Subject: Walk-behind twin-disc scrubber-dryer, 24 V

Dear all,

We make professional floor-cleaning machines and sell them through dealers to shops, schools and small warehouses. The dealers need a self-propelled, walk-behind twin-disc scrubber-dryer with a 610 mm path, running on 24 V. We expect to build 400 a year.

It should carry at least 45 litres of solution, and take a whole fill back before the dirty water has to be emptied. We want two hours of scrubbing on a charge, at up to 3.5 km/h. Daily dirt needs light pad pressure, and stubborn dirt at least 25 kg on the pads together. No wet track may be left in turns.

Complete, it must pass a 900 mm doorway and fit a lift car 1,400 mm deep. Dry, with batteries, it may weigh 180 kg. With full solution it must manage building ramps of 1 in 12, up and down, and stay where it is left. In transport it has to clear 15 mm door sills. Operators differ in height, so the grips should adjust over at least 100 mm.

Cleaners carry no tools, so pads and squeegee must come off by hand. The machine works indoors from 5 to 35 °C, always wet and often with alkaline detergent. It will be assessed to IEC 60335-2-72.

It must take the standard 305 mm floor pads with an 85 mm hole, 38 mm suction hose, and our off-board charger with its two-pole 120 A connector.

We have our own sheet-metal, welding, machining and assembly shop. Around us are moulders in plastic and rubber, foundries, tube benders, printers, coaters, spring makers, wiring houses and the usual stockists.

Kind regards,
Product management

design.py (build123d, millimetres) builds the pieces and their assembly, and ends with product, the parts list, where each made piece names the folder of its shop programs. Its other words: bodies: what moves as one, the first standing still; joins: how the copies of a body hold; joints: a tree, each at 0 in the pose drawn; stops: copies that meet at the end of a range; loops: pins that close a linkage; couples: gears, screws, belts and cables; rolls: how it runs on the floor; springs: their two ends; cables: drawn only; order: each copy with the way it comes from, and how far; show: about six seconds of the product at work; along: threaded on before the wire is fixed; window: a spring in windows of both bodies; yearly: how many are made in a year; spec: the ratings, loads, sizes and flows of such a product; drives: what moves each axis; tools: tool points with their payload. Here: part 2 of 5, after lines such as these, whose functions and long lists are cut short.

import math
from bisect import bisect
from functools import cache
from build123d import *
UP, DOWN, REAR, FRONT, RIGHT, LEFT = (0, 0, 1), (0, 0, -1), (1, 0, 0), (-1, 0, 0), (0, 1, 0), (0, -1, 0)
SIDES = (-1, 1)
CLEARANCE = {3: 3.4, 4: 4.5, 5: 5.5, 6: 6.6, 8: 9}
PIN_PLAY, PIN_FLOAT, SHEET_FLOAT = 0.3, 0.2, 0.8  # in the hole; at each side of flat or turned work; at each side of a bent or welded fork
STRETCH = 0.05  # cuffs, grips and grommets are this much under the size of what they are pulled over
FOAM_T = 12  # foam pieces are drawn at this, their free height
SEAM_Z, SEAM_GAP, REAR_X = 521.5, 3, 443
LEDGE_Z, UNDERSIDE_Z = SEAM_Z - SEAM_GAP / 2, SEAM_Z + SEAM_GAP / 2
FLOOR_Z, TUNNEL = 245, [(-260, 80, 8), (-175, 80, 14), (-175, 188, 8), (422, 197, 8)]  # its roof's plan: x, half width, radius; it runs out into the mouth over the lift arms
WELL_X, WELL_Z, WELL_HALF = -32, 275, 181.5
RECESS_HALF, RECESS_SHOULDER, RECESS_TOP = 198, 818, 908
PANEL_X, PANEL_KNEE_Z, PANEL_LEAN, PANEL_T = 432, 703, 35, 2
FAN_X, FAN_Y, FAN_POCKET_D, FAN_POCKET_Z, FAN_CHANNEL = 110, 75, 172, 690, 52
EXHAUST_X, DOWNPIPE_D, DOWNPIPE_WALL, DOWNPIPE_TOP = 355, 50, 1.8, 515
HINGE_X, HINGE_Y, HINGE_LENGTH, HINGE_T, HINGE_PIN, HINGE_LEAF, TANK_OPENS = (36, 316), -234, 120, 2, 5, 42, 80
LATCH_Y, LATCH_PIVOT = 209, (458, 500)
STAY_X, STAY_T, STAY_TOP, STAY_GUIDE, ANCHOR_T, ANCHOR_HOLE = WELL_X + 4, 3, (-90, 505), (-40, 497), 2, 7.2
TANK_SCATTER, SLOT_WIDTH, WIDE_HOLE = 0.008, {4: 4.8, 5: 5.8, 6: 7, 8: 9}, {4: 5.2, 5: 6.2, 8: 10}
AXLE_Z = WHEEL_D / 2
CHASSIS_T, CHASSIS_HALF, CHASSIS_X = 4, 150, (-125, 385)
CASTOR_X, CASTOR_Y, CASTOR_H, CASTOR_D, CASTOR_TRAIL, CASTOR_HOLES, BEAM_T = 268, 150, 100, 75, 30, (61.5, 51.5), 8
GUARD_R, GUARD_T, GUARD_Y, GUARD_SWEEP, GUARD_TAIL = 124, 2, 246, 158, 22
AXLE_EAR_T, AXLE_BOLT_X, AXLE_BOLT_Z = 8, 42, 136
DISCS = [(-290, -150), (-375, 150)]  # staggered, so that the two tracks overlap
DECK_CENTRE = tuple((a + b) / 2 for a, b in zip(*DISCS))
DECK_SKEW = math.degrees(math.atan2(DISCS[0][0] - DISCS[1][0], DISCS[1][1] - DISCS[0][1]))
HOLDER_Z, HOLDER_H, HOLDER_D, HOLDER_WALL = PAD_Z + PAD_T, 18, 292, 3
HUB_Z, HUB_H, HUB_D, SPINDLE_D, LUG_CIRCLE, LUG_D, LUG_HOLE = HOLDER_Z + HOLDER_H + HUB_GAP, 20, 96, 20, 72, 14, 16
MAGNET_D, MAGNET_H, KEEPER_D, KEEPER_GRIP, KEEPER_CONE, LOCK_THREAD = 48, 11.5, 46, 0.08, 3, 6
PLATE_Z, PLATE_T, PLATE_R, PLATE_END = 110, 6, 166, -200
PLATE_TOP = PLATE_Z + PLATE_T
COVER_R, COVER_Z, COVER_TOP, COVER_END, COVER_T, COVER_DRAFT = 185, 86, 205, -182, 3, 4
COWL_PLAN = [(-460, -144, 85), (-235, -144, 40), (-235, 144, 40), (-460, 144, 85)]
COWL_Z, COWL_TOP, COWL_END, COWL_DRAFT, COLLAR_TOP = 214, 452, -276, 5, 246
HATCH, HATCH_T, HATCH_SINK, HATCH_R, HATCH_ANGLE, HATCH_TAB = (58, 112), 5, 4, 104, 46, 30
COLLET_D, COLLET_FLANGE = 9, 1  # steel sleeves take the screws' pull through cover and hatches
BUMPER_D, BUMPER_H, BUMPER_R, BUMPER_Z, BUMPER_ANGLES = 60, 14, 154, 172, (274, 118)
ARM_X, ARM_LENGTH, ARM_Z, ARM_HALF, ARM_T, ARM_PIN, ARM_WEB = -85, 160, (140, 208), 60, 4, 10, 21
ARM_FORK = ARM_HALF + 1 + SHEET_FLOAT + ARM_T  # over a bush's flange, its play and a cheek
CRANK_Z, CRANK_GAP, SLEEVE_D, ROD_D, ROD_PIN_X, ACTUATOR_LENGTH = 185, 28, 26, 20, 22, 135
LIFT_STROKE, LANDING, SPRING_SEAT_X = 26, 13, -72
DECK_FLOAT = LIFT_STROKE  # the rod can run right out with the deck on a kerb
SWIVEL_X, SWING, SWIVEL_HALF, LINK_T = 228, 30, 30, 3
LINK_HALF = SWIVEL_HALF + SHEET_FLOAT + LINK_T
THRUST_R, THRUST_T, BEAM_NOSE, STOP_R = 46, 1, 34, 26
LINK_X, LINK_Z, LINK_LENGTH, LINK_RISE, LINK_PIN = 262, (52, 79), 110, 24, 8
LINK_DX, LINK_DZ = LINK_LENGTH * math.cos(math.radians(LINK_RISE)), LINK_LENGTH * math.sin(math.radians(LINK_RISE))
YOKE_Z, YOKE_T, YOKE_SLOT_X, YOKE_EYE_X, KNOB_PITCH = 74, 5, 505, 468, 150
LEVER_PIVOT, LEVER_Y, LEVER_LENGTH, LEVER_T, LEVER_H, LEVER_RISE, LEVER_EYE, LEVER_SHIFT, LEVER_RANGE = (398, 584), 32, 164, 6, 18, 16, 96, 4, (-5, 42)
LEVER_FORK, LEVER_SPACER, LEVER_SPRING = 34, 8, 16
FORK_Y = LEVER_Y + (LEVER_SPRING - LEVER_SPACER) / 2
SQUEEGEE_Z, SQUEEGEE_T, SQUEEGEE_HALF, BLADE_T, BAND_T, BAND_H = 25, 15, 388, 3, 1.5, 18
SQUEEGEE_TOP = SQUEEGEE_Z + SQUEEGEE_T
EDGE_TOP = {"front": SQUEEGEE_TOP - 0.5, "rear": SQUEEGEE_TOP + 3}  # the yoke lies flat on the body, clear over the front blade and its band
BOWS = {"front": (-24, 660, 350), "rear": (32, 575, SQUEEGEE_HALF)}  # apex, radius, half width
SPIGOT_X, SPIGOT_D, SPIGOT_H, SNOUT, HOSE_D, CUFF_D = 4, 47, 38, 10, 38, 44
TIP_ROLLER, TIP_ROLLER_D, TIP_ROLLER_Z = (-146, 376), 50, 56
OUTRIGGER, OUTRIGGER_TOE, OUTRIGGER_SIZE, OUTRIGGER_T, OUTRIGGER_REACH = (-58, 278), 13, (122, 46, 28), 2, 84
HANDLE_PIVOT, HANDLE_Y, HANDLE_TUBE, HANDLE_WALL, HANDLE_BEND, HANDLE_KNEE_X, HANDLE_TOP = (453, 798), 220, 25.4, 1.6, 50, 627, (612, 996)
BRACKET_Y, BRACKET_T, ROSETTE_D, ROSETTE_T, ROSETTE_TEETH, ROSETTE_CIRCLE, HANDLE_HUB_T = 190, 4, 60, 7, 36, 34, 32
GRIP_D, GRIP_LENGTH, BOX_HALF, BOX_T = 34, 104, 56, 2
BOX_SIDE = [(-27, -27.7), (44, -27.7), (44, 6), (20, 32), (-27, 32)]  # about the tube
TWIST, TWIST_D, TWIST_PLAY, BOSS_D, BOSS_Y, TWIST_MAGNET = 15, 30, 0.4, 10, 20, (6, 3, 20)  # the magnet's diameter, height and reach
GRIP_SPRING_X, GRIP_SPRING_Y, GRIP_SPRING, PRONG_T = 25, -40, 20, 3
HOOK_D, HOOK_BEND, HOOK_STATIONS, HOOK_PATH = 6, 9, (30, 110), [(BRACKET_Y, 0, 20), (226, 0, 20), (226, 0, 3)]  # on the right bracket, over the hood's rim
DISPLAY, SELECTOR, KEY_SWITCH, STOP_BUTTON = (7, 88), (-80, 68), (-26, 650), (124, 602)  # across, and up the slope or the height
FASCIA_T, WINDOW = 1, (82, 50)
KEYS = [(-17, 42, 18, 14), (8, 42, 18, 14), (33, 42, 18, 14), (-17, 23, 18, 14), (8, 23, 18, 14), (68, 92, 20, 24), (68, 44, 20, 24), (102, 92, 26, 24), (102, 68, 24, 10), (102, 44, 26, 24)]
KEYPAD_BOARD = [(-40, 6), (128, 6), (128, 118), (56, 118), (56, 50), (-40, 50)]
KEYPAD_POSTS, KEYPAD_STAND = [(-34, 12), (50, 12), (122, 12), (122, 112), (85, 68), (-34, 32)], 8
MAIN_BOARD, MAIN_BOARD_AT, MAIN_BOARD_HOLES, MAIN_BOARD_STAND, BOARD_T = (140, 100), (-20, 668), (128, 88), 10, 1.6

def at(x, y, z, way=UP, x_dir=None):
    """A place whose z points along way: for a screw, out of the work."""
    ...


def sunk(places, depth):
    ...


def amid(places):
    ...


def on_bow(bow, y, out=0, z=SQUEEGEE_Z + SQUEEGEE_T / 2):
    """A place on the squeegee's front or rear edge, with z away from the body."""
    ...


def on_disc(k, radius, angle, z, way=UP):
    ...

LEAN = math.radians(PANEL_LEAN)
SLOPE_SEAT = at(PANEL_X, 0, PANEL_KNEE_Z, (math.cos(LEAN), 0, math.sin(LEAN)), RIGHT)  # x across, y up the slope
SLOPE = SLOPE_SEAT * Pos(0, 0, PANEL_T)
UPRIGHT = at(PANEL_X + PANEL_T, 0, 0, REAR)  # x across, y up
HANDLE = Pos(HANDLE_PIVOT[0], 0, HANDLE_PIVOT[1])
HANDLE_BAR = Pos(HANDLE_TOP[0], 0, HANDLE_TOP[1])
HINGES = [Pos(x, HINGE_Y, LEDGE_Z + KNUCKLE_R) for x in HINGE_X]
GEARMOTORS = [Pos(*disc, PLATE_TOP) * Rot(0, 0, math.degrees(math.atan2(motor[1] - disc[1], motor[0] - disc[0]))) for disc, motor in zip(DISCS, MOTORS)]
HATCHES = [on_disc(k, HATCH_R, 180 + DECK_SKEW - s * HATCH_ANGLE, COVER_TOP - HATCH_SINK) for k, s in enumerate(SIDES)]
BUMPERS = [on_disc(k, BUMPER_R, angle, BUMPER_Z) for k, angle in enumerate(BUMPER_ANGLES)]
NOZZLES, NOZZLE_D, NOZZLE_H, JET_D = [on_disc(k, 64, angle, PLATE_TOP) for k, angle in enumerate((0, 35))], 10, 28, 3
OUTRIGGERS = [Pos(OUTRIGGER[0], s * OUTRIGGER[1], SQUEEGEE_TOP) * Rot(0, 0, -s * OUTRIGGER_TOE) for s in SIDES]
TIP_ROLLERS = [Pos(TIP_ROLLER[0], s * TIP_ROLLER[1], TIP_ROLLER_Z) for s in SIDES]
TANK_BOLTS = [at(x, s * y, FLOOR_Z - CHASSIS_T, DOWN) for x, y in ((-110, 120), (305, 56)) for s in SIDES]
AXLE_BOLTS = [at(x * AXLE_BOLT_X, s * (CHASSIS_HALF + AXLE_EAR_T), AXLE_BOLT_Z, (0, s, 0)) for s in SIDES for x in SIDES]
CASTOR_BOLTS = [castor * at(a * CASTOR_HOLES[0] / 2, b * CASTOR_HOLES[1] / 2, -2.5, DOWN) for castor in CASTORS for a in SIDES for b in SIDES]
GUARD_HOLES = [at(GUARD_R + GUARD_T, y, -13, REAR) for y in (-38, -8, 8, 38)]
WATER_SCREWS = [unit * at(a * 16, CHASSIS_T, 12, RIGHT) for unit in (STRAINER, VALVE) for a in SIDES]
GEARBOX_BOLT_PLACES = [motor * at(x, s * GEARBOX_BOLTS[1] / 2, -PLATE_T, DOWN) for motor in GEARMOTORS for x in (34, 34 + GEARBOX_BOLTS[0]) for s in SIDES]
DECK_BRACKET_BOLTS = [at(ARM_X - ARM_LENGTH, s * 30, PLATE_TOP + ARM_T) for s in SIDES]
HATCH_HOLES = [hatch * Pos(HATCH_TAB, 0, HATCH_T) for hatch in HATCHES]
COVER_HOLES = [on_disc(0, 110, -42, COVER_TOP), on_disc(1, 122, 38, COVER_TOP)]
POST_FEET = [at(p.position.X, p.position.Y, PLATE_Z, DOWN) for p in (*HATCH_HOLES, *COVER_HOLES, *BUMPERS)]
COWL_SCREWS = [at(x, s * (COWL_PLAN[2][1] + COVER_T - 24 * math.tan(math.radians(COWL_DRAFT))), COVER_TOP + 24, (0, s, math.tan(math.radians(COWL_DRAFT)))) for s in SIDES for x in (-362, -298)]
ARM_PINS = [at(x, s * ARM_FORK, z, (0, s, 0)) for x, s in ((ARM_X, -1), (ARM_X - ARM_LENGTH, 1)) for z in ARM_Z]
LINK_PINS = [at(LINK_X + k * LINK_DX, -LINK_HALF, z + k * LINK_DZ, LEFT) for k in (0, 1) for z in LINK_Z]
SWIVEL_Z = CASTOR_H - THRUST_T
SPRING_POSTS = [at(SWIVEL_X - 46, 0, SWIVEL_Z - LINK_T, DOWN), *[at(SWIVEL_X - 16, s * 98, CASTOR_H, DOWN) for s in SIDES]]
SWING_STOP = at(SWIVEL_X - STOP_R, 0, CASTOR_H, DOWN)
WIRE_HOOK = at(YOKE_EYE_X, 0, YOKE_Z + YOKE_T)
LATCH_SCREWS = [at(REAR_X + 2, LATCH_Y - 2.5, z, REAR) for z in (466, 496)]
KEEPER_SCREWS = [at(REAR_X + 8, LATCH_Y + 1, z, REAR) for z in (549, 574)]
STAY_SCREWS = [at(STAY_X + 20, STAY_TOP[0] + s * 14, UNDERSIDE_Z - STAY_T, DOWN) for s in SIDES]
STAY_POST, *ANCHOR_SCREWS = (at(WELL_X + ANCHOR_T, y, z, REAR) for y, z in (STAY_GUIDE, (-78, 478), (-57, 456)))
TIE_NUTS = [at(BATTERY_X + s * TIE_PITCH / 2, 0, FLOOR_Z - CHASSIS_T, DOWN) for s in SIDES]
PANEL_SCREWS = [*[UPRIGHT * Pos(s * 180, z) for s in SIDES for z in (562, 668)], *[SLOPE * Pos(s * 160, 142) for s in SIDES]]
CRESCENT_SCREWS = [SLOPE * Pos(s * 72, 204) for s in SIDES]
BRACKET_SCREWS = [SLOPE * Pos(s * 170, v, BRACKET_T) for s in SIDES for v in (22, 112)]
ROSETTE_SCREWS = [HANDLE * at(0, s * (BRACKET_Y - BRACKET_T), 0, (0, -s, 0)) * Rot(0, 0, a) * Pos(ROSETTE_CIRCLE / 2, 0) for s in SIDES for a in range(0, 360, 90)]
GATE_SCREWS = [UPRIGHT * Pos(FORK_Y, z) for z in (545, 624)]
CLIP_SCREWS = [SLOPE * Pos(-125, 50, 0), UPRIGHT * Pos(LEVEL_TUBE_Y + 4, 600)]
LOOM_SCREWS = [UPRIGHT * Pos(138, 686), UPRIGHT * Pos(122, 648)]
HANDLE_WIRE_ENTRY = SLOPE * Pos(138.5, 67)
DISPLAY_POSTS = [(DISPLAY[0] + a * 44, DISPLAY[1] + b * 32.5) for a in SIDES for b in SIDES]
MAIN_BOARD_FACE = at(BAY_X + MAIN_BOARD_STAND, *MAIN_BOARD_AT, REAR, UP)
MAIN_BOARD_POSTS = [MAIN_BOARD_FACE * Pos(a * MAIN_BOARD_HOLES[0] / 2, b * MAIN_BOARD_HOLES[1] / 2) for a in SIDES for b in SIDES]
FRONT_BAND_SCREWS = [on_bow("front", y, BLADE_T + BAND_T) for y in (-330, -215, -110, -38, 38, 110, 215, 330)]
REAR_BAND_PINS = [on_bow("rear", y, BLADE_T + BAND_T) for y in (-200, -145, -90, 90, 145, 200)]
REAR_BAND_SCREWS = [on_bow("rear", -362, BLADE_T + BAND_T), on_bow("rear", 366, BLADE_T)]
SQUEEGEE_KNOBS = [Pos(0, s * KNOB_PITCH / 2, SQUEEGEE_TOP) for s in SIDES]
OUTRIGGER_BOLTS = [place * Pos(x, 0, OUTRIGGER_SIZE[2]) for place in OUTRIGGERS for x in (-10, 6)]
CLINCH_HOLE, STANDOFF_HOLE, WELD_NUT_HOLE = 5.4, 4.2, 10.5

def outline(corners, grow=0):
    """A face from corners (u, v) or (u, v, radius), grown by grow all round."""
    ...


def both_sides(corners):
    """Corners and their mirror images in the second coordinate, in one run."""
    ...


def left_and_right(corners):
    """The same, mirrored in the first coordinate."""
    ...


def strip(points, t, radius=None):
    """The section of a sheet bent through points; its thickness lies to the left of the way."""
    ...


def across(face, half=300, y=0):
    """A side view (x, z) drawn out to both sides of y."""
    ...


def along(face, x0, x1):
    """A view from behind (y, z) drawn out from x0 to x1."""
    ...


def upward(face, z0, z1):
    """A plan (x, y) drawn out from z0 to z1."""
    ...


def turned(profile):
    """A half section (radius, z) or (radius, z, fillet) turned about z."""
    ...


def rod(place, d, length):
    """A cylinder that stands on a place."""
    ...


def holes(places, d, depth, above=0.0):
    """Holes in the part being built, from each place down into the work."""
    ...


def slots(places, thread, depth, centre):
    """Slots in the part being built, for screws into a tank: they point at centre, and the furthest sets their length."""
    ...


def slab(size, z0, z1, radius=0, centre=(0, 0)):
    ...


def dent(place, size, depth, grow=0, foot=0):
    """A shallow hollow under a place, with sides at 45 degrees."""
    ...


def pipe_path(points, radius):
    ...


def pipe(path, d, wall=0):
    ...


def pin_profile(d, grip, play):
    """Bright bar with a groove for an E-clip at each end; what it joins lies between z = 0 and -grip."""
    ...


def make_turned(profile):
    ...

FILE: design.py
# Pins: diameter, grip, play at each clip
PINS = {"Hinge pin": (HINGE_PIN, HINGE_LENGTH, PIN_FLOAT), "Arm pin": (ARM_PIN, 2 * ARM_FORK, SHEET_FLOAT), "Crank pin": (8, CRANK_GAP + 2 * ARM_T, SHEET_FLOAT), "Actuator pin": (6, 30, SHEET_FLOAT),
        "Rod pin": (6, SLEEVE_D, PIN_FLOAT), "Link pin": (LINK_PIN, 2 * LINK_HALF, SHEET_FLOAT), "Swivel pin": (10, BEAM_T + THRUST_T + LINK_T, PIN_FLOAT),
        "Lever pin": (8, LEVER_FORK, SHEET_FLOAT), "Latch pin": (5, 26, SHEET_FLOAT), "Stay pin": (6, 2 * STAY_T, PIN_FLOAT)}


def make_pin(name):
    return make_turned(pin_profile(*PINS[name]))


STAY_OPEN = (HINGES[0] * Rot(TANK_OPENS, 0, 0) * HINGES[0].inverse() * Pos(0, *STAY_TOP)).position
STAY_REACH = math.dist((STAY_OPEN.Y, STAY_OPEN.Z), STAY_GUIDE)


def make_stay():
    """Slides on a shoulder screw; the slot's end holds the open tank."""
    with BuildPart() as part:
        with BuildSketch():
            SlotCenterPoint((STAY_REACH / 2 + 2, 0), (0, 0), 20)
            SlotCenterPoint(((STAY_REACH + 30) / 2, 0), (STAY_REACH - 0.15, 0), 8 + PIN_PLAY, mode=Mode.SUBTRACT)
            Circle((6 + PIN_PLAY) / 2, mode=Mode.SUBTRACT)
        extrude(amount=STAY_T)
    return part.part


def make_stay_bracket():
    (y, z), x = STAY_TOP, STAY_X + STAY_T
    with BuildPart() as part:
        add(across(strip([(x + 40, UNDERSIDE_Z), (x, UNDERSIDE_Z), (x, z - 8)], STAY_T), 21, y))
        add(along(outline([(y - 21, 530), (y - 21, z + 9), (y - 8, z - 8, 5), (y + 8, z - 8, 5), (y + 21, z + 9), (y + 21, 530)]), x - 1, x + 42), mode=Mode.INTERSECT)
        holes(STAY_SCREWS, WIDE_HOLE[5], STAY_T)
        holes([at(x, y, z, FRONT)], 6 + PIN_PLAY, STAY_T)
    return part.part


def make_stay_anchor():
    """Spreads the stay's pull over three inserts; the post locates it, and the screws clamp it."""
    with BuildPart() as part:
        add(along(outline([(place.position.Y, place.position.Z) for place in (STAY_POST, *ANCHOR_SCREWS)], 11), WELL_X, WELL_X + ANCHOR_T))
        holes([STAY_POST], 6.2, ANCHOR_T)
        holes(ANCHOR_SCREWS, ANCHOR_HOLE, ANCHOR_T)
    return part.part


def make_latch_base():
    with BuildPart() as part:
        add(upward(strip([(REAR_X + 28, LATCH_Y + 13), (REAR_X, LATCH_Y + 13), (REAR_X, LATCH_Y - 13), (REAR_X + 28, LATCH_Y - 13)], 2), 456, 518))
        add(across(outline([(REAR_X - 1, 456), (REAR_X + 14, 456, 3), (REAR_X + 28, 486, 6), (REAR_X + 28, 518, 8), (REAR_X - 1, 518)])), mode=Mode.INTERSECT)
        holes(LATCH_SCREWS, WIDE_HOLE[5], 2)
        holes([at(LATCH_PIVOT[0], LATCH_Y + 13, LATCH_PIVOT[1], RIGHT)], 5 + PIN_PLAY, 26)
    return part.part


# The latch's hook and its keeper from the side; the hook's nose has a lead-in, and its pivot lies under the catch, so that a pull can't open it
LATCH_HOOK = [(457, 470, 2), (476, 470, 3), (486, 482, 4), (474, 498, 4), (474, 521, 2), (471, 526, 4), (471, 582, 4), (464, 582, 1), (464, 552, 1), (461, 552, 1), (454.5, 544.3), (454.5, 542.3),
              (463, 542.3, 1.6), (463, 519, 4), (451.5, 506, 6), (451.5, 495, 6), (457, 488, 4)]
LATCH_WINGS, LATCH_SPAN = [(472, 505, 1.5), (478, 505, 2), (478, 519, 2), (472, 519, 1.5)], 54
KEEPER = [(REAR_X, 527), (456, 527, 1), (463, 535, 1), (463, 540.8, 2), (REAR_X + 8, 540.8, 1.6), (REAR_X + 8, 580, 2), (REAR_X, 580)]
LATCH_SPRING_Z, LATCH_WIDTH = 480, 21


def make_latch_hook():
    with BuildPart() as part:
        add(across(outline(LATCH_HOOK), LATCH_WIDTH / 2, LATCH_Y))
        add(across(outline(LATCH_WINGS), LATCH_SPAN / 2, LATCH_Y))
        holes([at(LATCH_PIVOT[0], LATCH_Y + 13, LATCH_PIVOT[1], RIGHT)], 5.2, 26)
        holes([at(LATCH_HOOK[0][0], LATCH_Y, LATCH_SPRING_Z, FRONT)], 9, 8)
    return part.part


def make_latch_keeper():
    with BuildPart() as part:
        add(across(outline(KEEPER), LATCH_WIDTH / 2, LATCH_Y))
        holes(KEEPER_SCREWS, WIDE_HOLE[5], 8)
    return part.part


# ---- Frame: a weldment of laser-cut steel
def make_chassis():
    """An inverted channel that carries the tank."""
    (front, rear), foot = CHASSIS_X, CASTOR_H + BEAM_T
    section = strip([(CHASSIS_HALF, foot), (CHASSIS_HALF, FLOOR_Z), (-CHASSIS_HALF, FLOOR_Z), (-CHASSIS_HALF, foot)], CHASSIS_T)
    side = outline([(front, 250), (front, 128, 12), (-90, foot, 12), (-24, foot, 4), (-21, 124, 12), (21, 124, 12), (24, foot, 4), (322, foot, 12), (rear, 172, 12), (rear, 250)])
    with BuildPart() as part:
        add(along(section, front, rear))
        add(across(side), mode=Mode.INTERSECT)
        holes([Pos(EXHAUST_X, FAN_Y, FLOOR_Z)], DOWNPIPE_D - 6, CHASSIS_T)
        holes(TIE_NUTS, WELD_NUT_HOLE, CHASSIS_T)
        add(across(outline([(135, 140, 14), (290, 140, 14), (290, 200, 14), (135, 200, 14)])), mode=Mode.SUBTRACT)
        slots(TANK_BOLTS, 8, CHASSIS_T, amid(TANK_BOLTS))
        holes(AXLE_BOLTS, CLEARANCE[8], AXLE_EAR_T + CHASSIS_T)
        holes(WATER_SCREWS, CLEARANCE[5], CHASSIS_T)
        holes([at(ARM_X, -CHASSIS_HALF, z, LEFT) for z in ARM_Z], 18, CHASSIS_T)  # the arms' pins go in here
    return part.part


def thrust_face(grow=0):
    """Where the swivel bears under the castor beam."""
    with BuildSketch() as sketch:
        with Locations((SWIVEL_X, 0)):
            Circle(THRUST_R + grow)
        split(bisect_by=Plane.YZ.offset(SWIVEL_X - BEAM_NOSE))
    return sketch.face()


def make_thrust_plate():
    """The swing stop's head keeps it from turning."""
    with BuildPart() as part:
        add(upward(thrust_face(), SWIVEL_Z, CASTOR_H))
        holes([Pos(x, 0, CASTOR_H) for x in (SWIVEL_X, SWIVEL_X - STOP_R)], 10.5, THRUST_T)
    return part.part


def make_castor_beam():
    """Carries both castors and the squeegee's swivel."""
    half = [(CASTOR_X + 44, CASTOR_Y + 40, 6), (CASTOR_X + 44, CASTOR_Y - 42, 6), (SWIVEL_X + 22, 55, 12)]
    with BuildPart() as part:
        add(upward(outline(both_sides([(SWIVEL_X - BEAM_NOSE, 112, 10), (CASTOR_X - 44, CASTOR_Y + 40, 6), *half])), CASTOR_H, CASTOR_H + BEAM_T))
        add(upward(thrust_face(2), CASTOR_H, CASTOR_H + BEAM_T))
        holes(sunk(CASTOR_BOLTS, 2.5), 8, BEAM_T)
        holes(SPRING_POSTS[1:], 5, BEAM_T)
        holes([SWING_STOP], 6, BEAM_T)
        holes([at(SWIVEL_X, 0, CASTOR_H, DOWN)], 10.1, BEAM_T)
    return part.part


def make_lift_cheek():
    with BuildPart() as part:
        top = FLOOR_Z - CHASSIS_T
        add(across(outline([(ARM_X - 32, top), (ARM_X - 18, ARM_Z[0] - 18, 14), (ARM_X + 18, ARM_Z[0] - 18, 14), (ARM_X + 32, top)]), ARM_T / 2))
        holes([at(ARM_X, ARM_T / 2, z, RIGHT) for z in ARM_Z], ARM_PIN + PIN_PLAY, ARM_T)
    return part.part


def make_actuator_lug():
    x, top = ROD_PIN_X + ACTUATOR_LENGTH, FLOOR_Z - CHASSIS_T
    with BuildPart() as part:
        add(across(outline([(x - 10, top), (x - 10, CRANK_Z - 11, 9), (x + 12, CRANK_Z - 11, 9), (x + 42, top)]), ARM_T / 2))
        holes([at(x, ARM_T / 2, CRANK_Z, RIGHT)], 6 + PIN_PLAY, ARM_T)
    return part.part


def make_wheel_guard():
    """Rolled over the wheel, about the axle; its tail takes the splash flap."""
    width = GUARD_Y - CHASSIS_HALF
    with BuildPart() as part:
        with BuildSketch(Plane.XZ):
            with BuildLine():
                inner, outer = (CenterArc((0, 0), r, 0, GUARD_SWEEP) for r in (GUARD_R, GUARD_R + GUARD_T))
                Line(inner @ 1, outer @ 1)
                Polyline(inner @ 0, (GUARD_R, -GUARD_TAIL), (GUARD_R + GUARD_T, -GUARD_TAIL), outer @ 0)
            make_face()
        extrude(amount=width / 2, both=True)
        holes(GUARD_HOLES, CLINCH_HOLE, GUARD_T + 1)
    return part.part


def make_splash_flap():
    with BuildPart() as part:
        add(along(outline([(-25, AXLE_Z - 4, 3), (-25, 22, 3), (25, 22, 3), (25, AXLE_Z - 4, 3)]), 0, 2))
        holes([at(2, y, AXLE_Z - 13, REAR) for y in (-15, 15)], CLEARANCE[4], 2)
    return part.part


# ---- Deck lift
def channel_link(length, half, t, end, web, web_span, hole):
    """A link bent from one sheet: two cheeks with a hole at each end, and a web over them."""
    with BuildPart() as part:
        add(along(strip([(half, -end), (half, web), (-half, web), (-half, -end)], t), -end, length + end))
        with BuildSketch(Plane.XZ):
            with Locations((length / 2, 0)):
                SlotCenterToCenter(length, 2 * end)
            add(outline([(web_span[0], 0), (web_span[1], 0), (web_span[1], web + 1), (web_span[0], web + 1)]))
        extrude(amount=half + 1, both=True, mode=Mode.INTERSECT)
        holes([at(x, half, 0, RIGHT) for x in (0, length)], hole, 2 * half)
    return part.part


def make_lift_arm():
    return channel_link(ARM_LENGTH, ARM_HALF, ARM_T, 12, ARM_WEB, (27, ARM_LENGTH - 27), ARM_PIN + 2)


def make_crank():
    foot = ARM_Z[0] + ARM_WEB
    with BuildPart() as part:
        add(across(outline([(ARM_X - 90, foot), (ARM_X - 33, foot), (ARM_X - 20, foot + 5, 8), (ARM_X + 11, foot + 12, 9), (ARM_X + 11, CRANK_Z + 11, 10), (ARM_X - 16, CRANK_Z + 11, 20), (ARM_X - 90, foot + 6, 4)]),
                   ARM_T / 2))
        holes([at(ARM_X, ARM_T / 2, CRANK_Z, RIGHT)], 8 + PIN_PLAY, ARM_T)
    return part.part


SLEEVE_FLOOR, SLEEVE_PIN = SPRING_SEAT_X - ARM_X, ROD_PIN_X - ARM_X
SLEEVE = [(0, -9), (SLEEVE_D / 2 - 1, -9), (SLEEVE_D / 2, -8), (SLEEVE_D / 2, SLEEVE_PIN + 13.5), (SLEEVE_D / 2 - 0.5, SLEEVE_PIN + 14), (ROD_D / 2 + 0.25, SLEEVE_PIN + 14), (ROD_D / 2 + 0.25, SLEEVE_FLOOR), (0, SLEEVE_FLOOR)]
SLEEVE_SLOT = SlotCenterToCenter(DECK_FLOAT - 0.2, 6.2).face()


def make_spring_sleeve():
    """The actuator's rod pulls it by a pin in the slot, and pushes it through the spring inside."""
    with BuildPart() as part:
        add(turned(SLEEVE))
        holes([at(0, SLEEVE_D / 2, 0, RIGHT)], 8.2, SLEEVE_D)
        with BuildSketch(Plane.XZ):
            add(Pos(0, SLEEVE_PIN - DECK_FLOAT / 2) * Rot(0, 0, 90) * SLEEVE_SLOT)
        extrude(amount=SLEEVE_D, both=True, mode=Mode.SUBTRACT)
    return part.part


# Springs: wire, outside, active coils, free length, fitted length
SPRINGS = {"Pressure spring": (3.2, 18.5, 13, 86, ROD_PIN_X - 10 - SPRING_SEAT_X), "Latch spring": (0.9, 8, 7, 25, 20), "Lever spring": (1, 12, 4, 24, LEVER_SPRING),
           "Grip spring": (0.8, 8, 7, 25, GRIP_SPRING)}


def make_coil(name):
    wire, outer, _, _, length = SPRINGS[name]
    return make_ring(outer - 2 * wire, outer, length)


# ---- Deck
def deck_plan(radius):
    with BuildSketch() as sketch:
        with Locations(DECK_CENTRE):
            SlotCenterToCenter(math.dist(*DISCS), 2 * radius, rotation=90 + DECK_SKEW)
    return sketch.face()


def make_deck_plate():
    with BuildPart() as part:
        with BuildSketch(Plane.XY.offset(PLATE_Z)):
            add(deck_plan(PLATE_R))
            add(outline([(PLATE_END, -400), (0, -400), (0, 400), (PLATE_END, 400)]), mode=Mode.SUBTRACT)
            add(outline([(ARM_X - ARM_LENGTH + 24, -72, 8), (0, -72), (0, 72), (ARM_X - ARM_LENGTH + 24, 72, 8)]), mode=Mode.SUBTRACT)
        extrude(amount=PLATE_T)
        holes(GEARMOTORS, 40, PLATE_T)
        holes(GEARBOX_BOLT_PLACES, CLEARANCE[8], PLATE_T)
        holes(POST_FEET, CLEARANCE[6], PLATE_T)
        holes(sunk(DECK_BRACKET_BOLTS, ARM_T), CLEARANCE[8], PLATE_T)
        holes(NOZZLES, NOZZLE_D, PLATE_T)
        holes([hatch * Pos(0, 0, PLATE_TOP - COVER_TOP + HATCH_SINK) for hatch in HATCHES], 44, PLATE_T)
    return part.part


def make_deck_bracket():
    x, half, top = ARM_X - ARM_LENGTH, ARM_FORK, ARM_Z[1] + 14
    with BuildPart() as part:
        add(along(strip([(-half, top), (-half, PLATE_TOP), (half, PLATE_TOP), (half, top)], ARM_T), x - 20, x + 20))
        add(across(outline([(x - 20, 100), (x + 20, 100), (x + 20, top, 14), (x - 20, top, 14)])), mode=Mode.INTERSECT)
        holes(ARM_PINS[2:], ARM_PIN + PIN_PLAY, 2 * half)
        holes(DECK_BRACKET_BOLTS, CLEARANCE[8], ARM_T)
    return part.part


def cowl_plan(z, grow=0):
    """The collar's outside at height z; the cowl sits on it."""
    grow -= (z - COVER_TOP) * math.tan(math.radians(COWL_DRAFT))
    x_mid = (COWL_PLAN[0][0] + COWL_PLAN[1][0]) / 2
    return Pos(0, 0, z) * outline([(x + grow * math.copysign(1, x - x_mid), y + grow * math.copysign(1, y), r + grow) for x, y, r in COWL_PLAN])


@cache
def cover_body(inset=0):
    """The deck cover as a solid, or with an inset the room under it."""
    start = COVER_Z - 20
    with BuildPart() as part:
        extrude(Pos(0, 0, start) * deck_plan(COVER_R - inset), COVER_TOP - inset - start, dir=UP, taper=COVER_DRAFT)
        fillet(part.edges().group_by(Axis.Z)[-1], 17 - inset)
        extrude(cowl_plan(COVER_TOP - 10, -inset), COLLAR_TOP - inset - COVER_TOP + 10, dir=UP, taper=COWL_DRAFT)
        fillet(part.edges().group_by(Axis.Z)[-1], 7 - inset)
        fillet(part.faces().filter_by(Plane.XY).sort_by(Axis.Z)[1].inner_wires()[0].edges(), 7 + inset)
        add([dent(hatch * Pos(4, 0, HATCH_SINK), (HATCH[0] + 10, HATCH[1] + 2), HATCH_SINK, inset) for hatch in HATCHES], mode=Mode.SUBTRACT)
    return part.part


def cover_window():
    """Where the motors and the lift arms pass."""
    x0, x1, half = COWL_PLAN[0][0] + 18, COWL_PLAN[1][0] - 18, COWL_PLAN[2][1] - 18
    return outline(both_sides([(x0, half, 66), (x1, half, 20), (x1, 78, 8), (COVER_END + 30, 78)]))


HATCH_WINDOW, SCALLOP_D, SLOT_CUTTER, SLOT_CENTRE = (HATCH[0] - 16, HATCH[1] - 20), BUMPER_D + 8, 100, 54
PAD_SIGHT, PAD_SIGHT_ANGLE = left_and_right([(98, -10), (74, 18, 30)]), 222  # an arch in the skirt shows the pad's wear

PAD_SIGHT_PLACE = on_disc(0, 0, PAD_SIGHT_ANGLE, COVER_Z)
COVER_VENTS = [on_disc(k, COVER_R - 6, angle, 150) * Rot(0, 90, 0) for k, angle in ((0, 290), (0, PAD_SIGHT_ANGLE), (1, 196), (1, 100))]


def make_deck_cover():
    with BuildPart() as part:
        add(cover_body(0))
        add(cover_body(COVER_T), mode=Mode.SUBTRACT)
        add(upward(outline([(-700, -400), (COVER_END, -400), (COVER_END, 400), (-700, 400)]), COVER_Z, 300), mode=Mode.INTERSECT)
        add(upward(cover_window(), 150, 300), mode=Mode.SUBTRACT)
        add([hatch * slab(HATCH_WINDOW, -6, 1, 8) for hatch in HATCHES], mode=Mode.SUBTRACT)
        add(rod(BUMPERS[0] * Pos(SLOT_CENTRE, 0, -2), SLOT_CUTTER, BUMPER_H + 4), mode=Mode.SUBTRACT)
        add(rod(BUMPERS[1] * Pos(0, 0, -3), SCALLOP_D, 50), mode=Mode.SUBTRACT)
        holes(COVER_HOLES + sunk(HATCH_HOLES, HATCH_T), COLLET_D + 0.2, COVER_T + 1)
        holes(sunk(COWL_SCREWS, COVER_T), CLEARANCE[4], COVER_T + 1, 1)
        holes(COVER_VENTS, 7, 8, 3)
        add(PAD_SIGHT_PLACE * along(outline(PAD_SIGHT), COVER_R - 40, COVER_R + 5), mode=Mode.SUBTRACT)
    return part.part


@cache
def cowl_body(inset=0):
    with BuildPart() as part:
        extrude(cowl_plan(COWL_Z - 20, COVER_T - inset), COWL_TOP - inset - COWL_Z + 20, dir=UP, taper=COWL_DRAFT)
        fillet(part.edges().group_by(Axis.Z)[-1], 20 - inset)
    return part.part


def make_cowl():
    with BuildPart() as part:
        add(cowl_body(0))
        add(cowl_body(COVER_T), mode=Mode.SUBTRACT)
        add(upward(outline([(-700, -400), (COWL_END, -400), (COWL_END, 400), (-700, 400)]), COWL_Z, 600), mode=Mode.INTERSECT)
        holes(COWL_SCREWS, CLEARANCE[4], COVER_T + 1, 1)
    return part.part


def make_hatch():
    w, h = HATCH[0] / 2, HATCH[1] / 2
    with BuildPart() as part:
        add(upward(outline(both_sides([(-w, h, 9), (w, h, 9), (w, 12, 2), (HATCH_TAB + 7.5, 8, 5)])), 0, HATCH_T))
        holes([Pos(HATCH_TAB, 0, HATCH_T)], COLLET_D + 0.2, HATCH_T)
    return part.part


POST_THREAD = 16


def post_profile(length, d=14, journal=0):
    """A post tapped at both ends, or a short one that a screw passes; a roller's post ends in a journal."""
    r, top = d / 2, length + journal
    end = [(r, length), (5, length), (5, top - 0.3), (4.7, top)] if journal else [(r, top - 0.5), (r - 0.5, top)]
    blind = [(3, 0), (3, POST_THREAD), (2.5, POST_THREAD), (2.5, POST_THREAD + 3), (0, POST_THREAD + 3)]
    bore = [*[(radius, top - z) for radius, z in blind], *blind[::-1]] if top > 50 else [(CLEARANCE[6] / 2, top), (CLEARANCE[6] / 2, 0)]
    return [(r - 0.5, 0), (r, 0.5), *end, *bore]


# Posts: length to the shoulder, diameter, journal
POSTS = {"Hatch post": (COVER_TOP - HATCH_SINK - COVER_T - PLATE_TOP, 14, 0), "Cover post": (COVER_TOP - COVER_T - PLATE_TOP, 14, 0), "Bumper post": (BUMPER_Z - PLATE_TOP, 14, BUMPER_H - 3.6),
         "Tip post": (TIP_ROLLER_Z - SQUEEGEE_TOP, 14, BUMPER_H - 3.6)}


def make_post(name):
    return make_turned(post_profile(*POSTS[name]))


def make_roller(d):
    return make_turned(roller_profile(d))


def roller_profile(d):
    return [(5.15, 0), (d / 2 - 3, 0), (d / 2, 3), (d / 2, BUMPER_H - 3), (d / 2 - 3, BUMPER_H), (9, BUMPER_H), (9, BUMPER_H - 4), (5.15, BUMPER_H - 4)]


HUB = [(SPINDLE_D / 2, 0), (HUB_D / 2 - 0.5, 0), (HUB_D / 2, 0.5), (HUB_D / 2, 7.5), (HUB_D / 2 - 0.5, 8), (19, 8), (19, HUB_H - 0.5), (18.5, HUB_H), (SPINDLE_D / 2, HUB_H)]
KEYWAY = (6, 2.8)  # DIN 6885 for a 20 mm shaft
LUG_HOLES = [Rot(0, 0, a) * Pos(LUG_CIRCLE / 2, 0) for a in range(0, 360, 60)]
LUGS = LUG_HOLES[1::2]


def make_disc_hub():
    with BuildPart() as part:
        add(turned(HUB))
        add(slab((2 * KEYWAY[1], KEYWAY[0]), 0, HUB_H, 0, (SPINDLE_D / 2, 0)), mode=Mode.SUBTRACT)
        holes(sunk(LUG_HOLES, -8), LUG_HOLE, 8)
    return part.part


# Both rings of holes lie against the walls that the turning water is thrown to
TROUGH_HOLES, RIM_HOLES = ([Rot(0, 0, a) * Pos(radius, 0, HOLDER_WALL) for a in range(15, 360, 30)] for radius in (72.5, 138.5))
SPIKE_H, SPIKES, HOLDER_GATE = 4, [Rot(0, 0, a) * Pos(radius, 0) for radius in (92, 110, 128) for a in range(0, 360, 15)], at(62, 0, 0, DOWN)


def make_pad_holder():
    """It hangs on the hub's magnet and drops out whole, with its pad, when its rim is pushed down. Three lugs take the hub's torque, and spikes pass it to the pad;
    the solution falls into the trough and through to the pad."""
    w, r, h, m = HOLDER_WALL, HOLDER_D / 2, HOLDER_H, MAGNET_D / 2
    socket = [(m + 4.2, h - w, 1), (m + 3.2, 0), (3.4, 0), (3.3, w), (KEEPER_D / 2, w), (KEEPER_D / 2, w + 3), (m + 0.2, w + 4), (m + 0.3, w + 11), (m + 1, h - w), (m + 3, h)]
    with BuildPart() as part:
        add(turned([*socket, (44.5, h, 3), (45.5, w, 1), (78, w, 1), (78.3, 14), (80, 14), (80.3, w, 1), (r - 3, w, 1), (r - 2.7, 14), (r - 0.4, 14), (r, 0), (42.7, 0), (41.7, h - w, 1)]))
        with BuildSketch(Plane.YZ.offset(79)) as rib:
            Polygon((-1, w - 1), (1, w - 1), (0.8, 12), (-0.8, 12), align=None)
        first = extrude(rib.sketch, r - 80.5, dir=REAR, mode=Mode.PRIVATE)
        add([Rot(0, 0, a) * first for a in range(0, 360, 30)])
        add([lug * turned([(3.6, h - 1), (LUG_D / 2, h - 1), (LUG_D / 2, h), (LUG_D / 2 - 0.2, h + 6), (5, h + 10), (3.8, h + 10)]) for lug in LUGS])
        add([spike * turned([(0, 0), (1.6, 0), (0.6, -SPIKE_H), (0, -SPIKE_H)]) for spike in SPIKES])
        add(HOLDER_GATE * Solid.make_cone(3, 2.9, SPIKE_H))  # the sprue is cut off level with the spikes
        holes(TROUGH_HOLES, 8, w)
        holes(RIM_HOLES, 6, w)
    return part.part


KEEPER_H = HUB_Z - MAGNET_H - HOLDER_Z - HOLDER_WALL - 0.08
KEEPER_R = (KEEPER_D + KEEPER_GRIP) / 2
HOLDER_KEEPER = [(LOCK_THREAD / 2, 0), (KEEPER_R - 0.4, 0), (KEEPER_R, 0.4), (KEEPER_R, KEEPER_H - (KEEPER_R - LOCK_THREAD / 2) * math.tan(math.radians(KEEPER_CONE))), (LOCK_THREAD / 2, KEEPER_H)]


def make_holder_keeper():
    """Knurled and pressed into the holder. The magnet draws its flat cone against the screw's head, on which it rocks."""
    return make_turned(HOLDER_KEEPER)


LOCK_T, LOCK_FLANGE = 2.5, -5


def make_centre_lock():
    """Its flange pinches the pad against the holder."""
    return make_turned([(3.3, 0), (38, 0, 4), (41.5, LOCK_FLANGE, 1), (55.9, LOCK_FLANGE), (56, LOCK_FLANGE - LOCK_T), (40.2, LOCK_FLANGE - LOCK_T, 3), (36.7, -LOCK_T, 1.5), (3.4, -LOCK_T)])


# ---- Squeegee linkage
def make_swivel():
    """Turns under the castor beam; a screw head in its curved slot limits the swing."""
    foot, nose, front = LINK_Z[0] - 11, SPRING_POSTS[0].position.X, SWIVEL_X - 4
    with BuildPart() as part:
        add(along(strip([(SWIVEL_HALF, foot), (SWIVEL_HALF, SWIVEL_Z), (-SWIVEL_HALF, SWIVEL_Z), (-SWIVEL_HALF, foot)], LINK_T), front, LINK_X + 11))
        add(across(outline([(front, 110), (front, SWIVEL_Z - 18, 6), (LINK_X - 16, foot, 12), (LINK_X + 11, foot, 10), (LINK_X + 11, 110)])), mode=Mode.INTERSECT)
        add(upward(outline(both_sides([(nose - 9, 8, 7), (SWIVEL_X - 30, 23.5, 10), (front, 23.5)])), SWIVEL_Z - LINK_T, SWIVEL_Z))
        holes([at(SWIVEL_X, 0, SWIVEL_Z)], 10 + PIN_PLAY, LINK_T)
        holes(SPRING_POSTS[:1], 5.1, LINK_T)
        holes(LINK_PINS[:2], LINK_PIN + PIN_PLAY, 70)
        with BuildSketch(Plane.XY.offset(SWIVEL_Z)):
            SlotArc(Edge.make_circle(STOP_R, Plane((SWIVEL_X, 0, 0)), 180 - SWING + 0.8, 180 + SWING - 0.8), 10.8)
        extrude(amount=-LINK_T, mode=Mode.SUBTRACT)
    return part.part


def make_squeegee_link():
    return channel_link(LINK_LENGTH, LINK_HALF, LINK_T, 10, 17, (32, LINK_LENGTH - 36), LINK_PIN + PIN_PLAY)


def make_yoke():
    """The forked plate whose two open slots take the squeegee's knobs."""
    x, top, slot = LINK_X + LINK_DX, LINK_Z[1] + LINK_DZ + 11, KNOB_PITCH / 2
    wing = [(x + 18, 19.5), (436, 22, 20), (458, 46, 20), (486, 112, 6), (515, 110, 6), (515, slot + 4.5, 3), (YOKE_SLOT_X - 4.5, slot + 4.5, 4.4), (YOKE_SLOT_X - 4.5, slot - 4.5, 4.4), (515, slot - 4.5, 3),
            (513, 52, 6), (480, 30, 10), (476, 15, 2), (484, 14, 2)]
    with BuildPart() as part:
        add(along(strip([(-SWIVEL_HALF, top), (-SWIVEL_HALF, YOKE_Z), (SWIVEL_HALF, YOKE_Z), (SWIVEL_HALF, top)], YOKE_T), x - 11, x + 18))
        add(across(outline([(x - 11, 60), (x + 18, 60), (x + 18, top, 16), (x - 11, top, 10)])), mode=Mode.INTERSECT)
        add(upward(outline(both_sides(wing)), YOKE_Z, YOKE_Z + YOKE_T))
        holes(LINK_PINS[2:], LINK_PIN + PIN_PLAY, 70)
        holes([WIRE_HOOK], CLEARANCE[6], YOKE_T)
        holes([at(501, s * 98, YOKE_Z + YOKE_T) for s in SIDES], 9, YOKE_T)
    return part.part


def make_lift_lever():
    """Its wide pivot hole lets it rock aside, off the gate's ledge."""
    with BuildPart() as part:
        add(across(outline(both_sides([(-11, LEVER_H / 2, 8), (LEVER_EYE + 4, LEVER_H / 2, 30), (LEVER_LENGTH - 20, 5, 30), (LEVER_LENGTH + 4, 5, 2)])), LEVER_T / 2))
        holes([at(0, LEVER_T / 2, 0, RIGHT)], 9, LEVER_T)
        holes([at(LEVER_EYE, LEVER_T / 2, 0, RIGHT)], 6, LEVER_T)
    return part.part


def gate():
    """The lever's slot, seen from behind: its spring keeps it on the ledge, and it is pushed right to go down."""
    reach, rise = PANEL_X + PANEL_T - LEVER_PIVOT[0], math.radians(LEVER_RISE)
    edge = lambda angle, side, reach: LEVER_PIVOT[1] + reach * math.tan(rise - math.radians(angle)) + side * LEVER_H / 2 / math.cos(rise - math.radians(angle))
    ledge, top, bottom = edge(0, -1, reach - PANEL_T), edge(LEVER_RANGE[0], 1, reach), edge(LEVER_RANGE[1], -1, reach)
    width = LEVER_T + 1
    left, right = LEVER_Y - width / 2, LEVER_Y + LEVER_SHIFT + width / 2
    return outline([(left, ledge), (right - width, ledge), (right - width, bottom), (right, bottom), (right, top), (left, top)])


def make_lever_bracket():
    """Behind the panel; its pin carries a spacer, the lever and a spring."""
    x, y, z = LEVER_PIVOT[0], FORK_Y, LEVER_PIVOT[1]
    with BuildPart() as part:
        add(upward(strip([(x - 11, y - LEVER_FORK / 2), (PANEL_X, y - LEVER_FORK / 2), (PANEL_X, y + LEVER_FORK / 2), (x - 11, y + LEVER_FORK / 2)], 2), z - 47, z + 48))
        add(across(outline([(PANEL_X + 1, z - 47), (PANEL_X + 1, z + 48), (PANEL_X - 13, z + 48, 3), (x - 11, z + 10, 10), (x - 11, z - 10, 10), (PANEL_X - 13, z - 47, 3)])), mode=Mode.INTERSECT)
        add(UPRIGHT * slab((13, 58), -5, 0, 1, (LEVER_Y + LEVER_SHIFT / 2, z - 1)), mode=Mode.SUBTRACT)
        holes([at(x, y + LEVER_FORK / 2, z, RIGHT)], 8 + PIN_PLAY, LEVER_FORK)
        holes(sunk(GATE_SCREWS, PANEL_T), CLINCH_HOLE, 2)
    return part.part


# ---- Squeegee
def bow_band(bow, inner, outer, z0, z1, span=None):
    """A strip that follows one of the squeegee's edges, from inner to outer beyond it."""
    y0, y1 = span or (-BOWS[bow][2], BOWS[bow][2])
    with BuildPart() as part:
        with BuildSketch(Plane.XY.offset(z0)):
            with BuildLine():
                arcs = [ThreePointArc(*[on_bow(bow, y, out, 0).position for y in (y0, (y0 + y1) / 2, y1)]) for out in (inner, outer)]
                for end in (0, 1):
                    Line(arcs[0] @ end, arcs[1] @ end)
            make_face()
        extrude(amount=z1 - z0, dir=UP)
    return part.solid()


BAND_THREADS, BAND_THREAD = [*sunk(FRONT_BAND_SCREWS + REAR_BAND_SCREWS[:1], BLADE_T + BAND_T), *sunk(REAR_BAND_SCREWS[1:], BLADE_T)], 9


def make_squeegee_body():
    """The roof of the suction channel, which narrows toward the tips."""
    ends = {bow: [on_bow(bow, y, 0, 0).position for y in (-BOWS[bow][2] - 3, 0, BOWS[bow][2] + 3)] for bow in BOWS}
    with BuildPart() as part:
        with BuildSketch(Plane.XY.offset(SQUEEGEE_Z)):
            with BuildLine():
                for points in ends.values():
                    ThreePointArc(*points)
                for s in SIDES:
                    x, y = TIP_ROLLER[0], s * TIP_ROLLER[1]
                    FilletPolyline(ends["front"][s + 1], (x - 14, y - s * 12), (x - 14, y + s * 19), ends["rear"][s + 1], radius=9)
            make_face()
        extrude(amount=SQUEEGEE_T, dir=UP)
        holes([Pos(SPIGOT_X, 0, SQUEEGEE_TOP)], 36, SQUEEGEE_T)
        holes(SQUEEGEE_KNOBS, 8, SQUEEGEE_T)
        holes([*sunk(OUTRIGGER_BOLTS, OUTRIGGER_SIZE[2]), *sunk(TIP_ROLLERS, TIP_ROLLER_Z - SQUEEGEE_TOP)], 6, SQUEEGEE_T)
        holes(BAND_THREADS, 5, BAND_THREAD, 1)
        holes(BAND_THREADS, 4.2, BAND_THREAD + 3)
        add([place * turned([(0, -9.2), (2, -8), (2, 1), (0, 1)]) for place in sunk(REAR_BAND_PINS, BLADE_T + BAND_T)], mode=Mode.SUBTRACT)
    return part.part


# The socket squeezes the trap's soft cuff by a quarter of its wall; the snout reaches down to the water
SOCKET_R, SNOUT_Z = CUFF_D / 2 - 0.7, -SQUEEGEE_T - SNOUT
SPIGOT = [(16, SNOUT_Z), (17.5, SNOUT_Z), (17.95, SNOUT_Z + 0.5), (17.95, 0), (SPIGOT_D / 2, 0), (SPIGOT_D / 2, SPIGOT_H - 0.5), (SPIGOT_D / 2 - 0.5, SPIGOT_H),
          (SOCKET_R + 1, SPIGOT_H), (SOCKET_R, SPIGOT_H - 2), (SOCKET_R, 4), (16, 4)]


def make_spigot():
    return make_turned(SPIGOT)


def make_tip_plug():
    """Narrows the channel's open end, so that the air runs fast along the floor."""
    corners = [on_bow(bow, y, -0.3).position for bow, y in (("front", 318), ("front", 343), ("rear", 362), ("rear", 338))]
    with BuildPart() as part:
        add(upward(outline([(p.X, p.Y, 2) for p in corners]), -FOAM_T / 2, FOAM_T / 2))
    return part.part


def make_blade(bow):
    with BuildPart() as part:
        add(bow_band(bow, 0, BLADE_T, 0, EDGE_TOP[bow]))
        holes(FRONT_BAND_SCREWS if bow == "front" else REAR_BAND_SCREWS + REAR_BAND_PINS, 5.5, BLADE_T + BAND_T + 1, 1)
        if bow == "front":
            add([on_bow(bow, y, 0, 0) * slab((6, 16), -2, 5) for y in range(-300, 301, 100)], mode=Mode.SUBTRACT)  # notches let the water in
    return part.part


def make_band(bow):
    top = min(SQUEEGEE_Z + (SQUEEGEE_T + BAND_H) / 2, EDGE_TOP[bow])
    with BuildPart() as part:
        add(bow_band(bow, BLADE_T, BLADE_T + BAND_T, top - BAND_H, top, (-342, 342) if bow == "front" else (-374, 345)))
        holes(FRONT_BAND_SCREWS if bow == "front" else REAR_BAND_SCREWS[:1], CLEARANCE[5], BAND_T + 1, 1)
        if bow == "rear":
            add([place * slab((20, 4.6), -3, 1, 2.2) for place in REAR_BAND_PINS], mode=Mode.SUBTRACT)
    return part.part


def make_outrigger():
    """A channel that stands on two spacers and reaches back over a support castor."""
    length, width, height = OUTRIGGER_SIZE
    with BuildPart() as part:
        add(along(strip([(width / 2, 0), (width / 2, height), (-width / 2, height), (-width / 2, 0)], OUTRIGGER_T), -20, length - 20))
        add(across(outline([(-20, 40), (-20, 4, 3), (30, 4, 6), (46, 13, 6), (length - 20, 13, 4), (length - 20, 40)])), mode=Mode.INTERSECT)
        holes([OUTRIGGERS[1].inverse() * place for place in OUTRIGGER_BOLTS[2:]], CLEARANCE[6], OUTRIGGER_T)
        holes([Pos(OUTRIGGER_REACH, 0, height)], CLEARANCE[6], OUTRIGGER_T)
    return part.part


# ---- Panel and handle
def arched(half, v0, shoulder, top):
    """A plate on the slope whose upper edge is an arch."""
    with BuildSketch() as sketch:
        with BuildLine():
            arch = ThreePointArc((-half, shoulder), (0, top), (half, shoulder))
            Polyline(arch @ 0, (-half, v0), (half, v0), arch @ 1)
        make_face()
    face = sketch.face()
    return face if face.normal_at().Z > 0 else -face


PANEL_HALF, PANEL_SHOULDER, PANEL_TOP, PANEL_FOOT, PANEL_TAB = RECESS_HALF - 6, 132, 188, 528, (-186, -143, 510)


def make_panel():
    rise = PANEL_TOP + 10
    section = strip([(PANEL_X - rise * math.sin(LEAN), PANEL_KNEE_Z + rise * math.cos(LEAN)), (PANEL_X, PANEL_KNEE_Z), (PANEL_X, 490)], PANEL_T, 7)
    with BuildPart() as part:
        add(across(section, PANEL_HALF))
        add(SLOPE * upward(arched(PANEL_HALF, -300, PANEL_SHOULDER, PANEL_TOP), -300, 10), mode=Mode.INTERSECT)
        left, right, low = PANEL_TAB
        add(UPRIGHT * upward(outline([(-200, 480), (200, 480), (200, PANEL_FOOT), (right, PANEL_FOOT, 2), (right, low, 4), (left, low, 4), (left, PANEL_FOOT, 2), (-200, PANEL_FOOT)]), -5, 5), mode=Mode.SUBTRACT)
        add([SLOPE * slab((w + 1, h + 1), -3, 1, 4.5, (u, v)) for u, v, w, h in KEYS], mode=Mode.SUBTRACT)
        add(SLOPE * slab((74, 42), -3, 1, 2, DISPLAY), mode=Mode.SUBTRACT)
        add(UPRIGHT * upward(gate(), -3, 1), mode=Mode.SUBTRACT)
        add(UPRIGHT * slab((5, 100), -3, 1, 2.4, (166, 605)), mode=Mode.SUBTRACT)
        holes([SLOPE * Pos(SELECTOR), UPRIGHT * Pos(KEY_SWITCH), UPRIGHT * Pos(STOP_BUTTON)], 22.3, PANEL_T)
        holes([SLOPE * Pos(post) for post in KEYPAD_POSTS + DISPLAY_POSTS], STANDOFF_HOLE, PANEL_T)
        # The panel seats in the tank's knee
        slots(PANEL_SCREWS, 5, PANEL_T, SLOPE_SEAT)
        slots(sunk(BRACKET_SCREWS, BRACKET_T), 8, PANEL_T, SLOPE_SEAT)
        slots(CLIP_SCREWS[:1], 4, PANEL_T, SLOPE_SEAT)
        holes(LOOM_SCREWS, CLEARANCE[5], PANEL_T)
        holes(GATE_SCREWS, CLEARANCE[4], PANEL_T)
        holes(CLIP_SCREWS[1:], CLINCH_HOLE, PANEL_T)
        holes([HANDLE_WIRE_ENTRY], 7, PANEL_T)
    return part.part


def make_crescent():
    """The strip that closes the hood over the panel."""
    with BuildPart() as part:
        add(upward(arched(158, 0, 178, 238), -PANEL_T, 0))
        add(upward(arched(PANEL_HALF, -10, PANEL_SHOULDER + 1.5, PANEL_TOP + 1.5), -5, 5), mode=Mode.SUBTRACT)
        slots([SLOPE.inverse() * place for place in CRESCENT_SCREWS], 5, PANEL_T, Pos())
    return part.part


def make_fascia():
    """Bonded to the panel round the display's window; it covers the standoffs' heads."""
    with BuildPart() as part:
        add(slab((182, 124), 0, FASCIA_T, 6, (42, 65)))
        add([slab((w + 1, h + 1), 0, FASCIA_T, 4.5, (u, v)) for u, v, w, h in KEYS], mode=Mode.SUBTRACT)
        add(slab([size + 0.4 for size in WINDOW], 0, FASCIA_T, 2.2, DISPLAY), mode=Mode.SUBTRACT)
    return part.part


def make_display_window():
    """Clear, and bonded to the panel all round, so that no water gets in."""
    with BuildPart() as part:
        add(slab(WINDOW, 0, FASCIA_T, 2))
    return part.part


MAT_PEGS = [(-4.5, 32.5), (20.5, 32.5), (33, 23), (52, 40), (68, 68), (85, 102), (85, 34), (114, 56), (114, 80)]


def make_key_mat():
    """One silicone mat with all ten keys; each has a nub over its switch, and pegs stand on the board."""
    with BuildPart() as part:
        add(upward(outline([(-29, 13.5, 3), (44, 13.5, 3), (54, 28, 3), (118, 28, 3), (118, 107, 3), (56, 107, 3), (56, 51.5, 2), (-29, 51.5, 3)]), -1.2, 0))
        add([slab((w, h), 0, PANEL_T + 2.5, 4, (u, v)) for u, v, w, h in KEYS])
        add([rod(Pos(u, v, -2.8), 4, 2) for u, v, w, h in KEYS])
        add([Pos(peg) * turned([(0, -KEYPAD_STAND), (1.7, -KEYPAD_STAND), (2.2, -1), (0, -1)]) for peg in MAT_PEGS])
        holes([Pos(post) for post in KEYPAD_POSTS], 5, 2)
    return part.part


def make_keypad_board():
    with BuildPart() as part:
        add(upward(outline(KEYPAD_BOARD), 0, BOARD_T))
        holes([Pos(*post, BOARD_T) for post in KEYPAD_POSTS], 3.2, BOARD_T)
    return part.part


def make_main_board():
    with BuildPart() as part:
        add(slab(MAIN_BOARD, 0, BOARD_T))
        holes([MAIN_BOARD_FACE.inverse() * post * Pos(0, 0, BOARD_T) for post in MAIN_BOARD_POSTS], 4.3, BOARD_T)
    return part.part


def handle_bracket(s):
    """A foot on the panel and a cheek that carries the rosette."""
    pivot = (SLOPE.inverse() * HANDLE).position
    section = strip([(150, 0), (BRACKET_Y, 0), (BRACKET_Y, pivot.Z + 40)], BRACKET_T)
    side = outline([(8, -1), (126, -1), (126, 16, 8), (pivot.Y + 36, pivot.Z + 6, 14), (pivot.Y, pivot.Z + 42, 14), (pivot.Y - 36, pivot.Z + 6, 14), (8, 16, 8)])
    with BuildPart() as part:
        add(across(section, 200))
        add(along(side, 0, 300), mode=Mode.INTERSECT)
        holes([SLOPE.inverse() * place for place in BRACKET_SCREWS[2:]], WIDE_HOLE[8], BRACKET_T)
        holes([SLOPE.inverse() * place for place in ROSETTE_SCREWS[4:]], CLEARANCE[5], BRACKET_T)
        holes([Pos(BRACKET_Y, pivot.Y, pivot.Z) * Rot(0, 90, 0)], WELD_NUT_HOLE, BRACKET_T)
        if s < 0:
            mirror(about=Plane.YZ, mode=Mode.REPLACE)
    return part.part


def make_left_handle_bracket():
    return handle_bracket(-1)


def make_right_handle_bracket():
    return handle_bracket(1)


def make_bracket_hook():
    with BuildPart() as part:
        add(pipe(pipe_path(HOOK_PATH, HOOK_BEND), HOOK_D))
    return part.part


TOOTH_TIP, TOOTH_INNER = 0.7, 23
ROSETTE = [(4.25, 0), (ROSETTE_D / 2, 0), (ROSETTE_D / 2, ROSETTE_T + TOOTH_TIP), (TOOTH_INNER, ROSETTE_T + TOOTH_TIP), (TOOTH_INNER, ROSETTE_T - 1.5), (4.25, ROSETTE_T - 1.5)]


def tooth_root(radius):
    """Hirth teeth of 90 degrees: the height of the root at a radius."""
    return ROSETTE_T - math.pi * radius / ROSETTE_TEETH / 2


def make_rosette():
    with BuildPart() as part:
        add(turned(ROSETTE))
        ends = [Plane.YZ.offset(r) * outline([(0, tooth_root(r)), (2.3, tooth_root(r) + 2.3), (-2.3, tooth_root(r) + 2.3)]) for r in (TOOTH_INNER - 1, ROSETTE_D / 2 + 1)]
        groove = Solid.make_loft([end.outer_wire() for end in ends], ruled=True)
        add([Rot(0, 0, (k + 0.25) * 360 / ROSETTE_TEETH) * groove for k in range(ROSETTE_TEETH)], mode=Mode.SUBTRACT)
        holes([Rot(0, 0, a) * Pos(ROSETTE_CIRCLE / 2, 0, ROSETTE_T) for a in range(0, 360, 90)], 5, ROSETTE_T)
    return part.part


HANDLE_SOCKET, HANDLE_HUB_END = 24, 62
HANDLE_HUB = [(-28, -28, 27.9), (14, -28, 40), (HANDLE_HUB_END, -16, 3), (HANDLE_HUB_END, 16, 3), (14, 28, 40), (-28, 28, 27.9)]
HUB_SCREWS = [Pos(0, s * ROSETTE_CIRCLE / 2, HANDLE_HUB_T / 2 - 7.5) for s in SIDES]
HUB_PIN = Pos(44, 0, HANDLE_HUB_T / 2)


def make_handle_hub():
    """Takes the tube's end, which a spring pin holds."""
    with BuildPart() as part:
        add(upward(outline(HANDLE_HUB), -HANDLE_HUB_T / 2, HANDLE_HUB_T / 2))
        holes([at(HANDLE_HUB_END, 0, 0, REAR)], HANDLE_TUBE + 0.2, HANDLE_HUB_END - HANDLE_SOCKET)
        holes([Pos(0, 0, HANDLE_HUB_T / 2)], 8.5, HANDLE_HUB_T)
        holes(HUB_SCREWS, CLEARANCE[5], HANDLE_HUB_T)
        holes(HUB_SCREWS, 10, 0, 8)
        holes([HUB_PIN], 5, HANDLE_HUB_T)
    return part.part


HANDLE_PATH = [(x, s * HANDLE_Y, z) for s in SIDES for x, z in [(HANDLE_PIVOT[0] + HANDLE_SOCKET, HANDLE_PIVOT[1]), (HANDLE_KNEE_X, HANDLE_PIVOT[1]), HANDLE_TOP][::-s]]
HANDLE_WIRE_HOLES = [HANDLE_BAR * at(0, 0, -HANDLE_TUBE / 2, DOWN), HANDLE * at(74, HANDLE_Y - HANDLE_TUBE / 2, 0, LEFT)]


def make_handle():
    with BuildPart() as part:
        add(pipe(pipe_path(HANDLE_PATH, HANDLE_BEND), HANDLE_TUBE, HANDLE_WALL))
        holes([HANDLE * at(HUB_PIN.position.X, HANDLE_Y + 20, 0, RIGHT)], 5, 2 * HANDLE_Y + 40)
        holes(HANDLE_WIRE_HOLES, 7, 5)
    return part.part


def make_grip():
    return make_ring(TWIST_D * (1 - STRETCH), GRIP_D, GRIP_LENGTH)


BOX_FLOOR = BOX_SIDE[0][1] + BOX_T
BOSS_H, GRIP_END = -BOX_FLOOR - HANDLE_TUBE / 2, BOX_HALF + 1 + GRIP_LENGTH
BOSS_SCREWS = [at(0, s * BOSS_Y, BOX_SIDE[0][1], DOWN) for s in SIDES]
SEAT_SCREWS = [at(GRIP_SPRING_X + 2, GRIP_SPRING_Y + s * 6, BOX_SIDE[0][1], DOWN) for s in SIDES]


def twist_shell(way):
    """The front (-1) or rear (1) half of the grips' sleeve. The box's two bosses stand in the window below, and end the twist."""
    edge = [Rot(0, 0, way * TWIST) * Pos(way * (BOSS_D / 2 + 0.02), z) for z in (-8, -TWIST_D)]
    with BuildPart() as part:
        add(at(0, -GRIP_END, 0, RIGHT) * make_ring(HANDLE_TUBE + TWIST_PLAY, TWIST_D, 2 * GRIP_END))
        add(slab((TWIST_D, 400), -TWIST_D, TWIST_D, 0, (way * TWIST_D / 2, 0)), mode=Mode.INTERSECT)
        add(across(outline([(0, 0), *[(p.position.X, p.position.Y) for p in edge], (0, -TWIST_D)]), BOSS_Y + BOSS_D / 2 + PIN_PLAY), mode=Mode.SUBTRACT)
    return part.part


def make_front_shell():
    return twist_shell(-1)
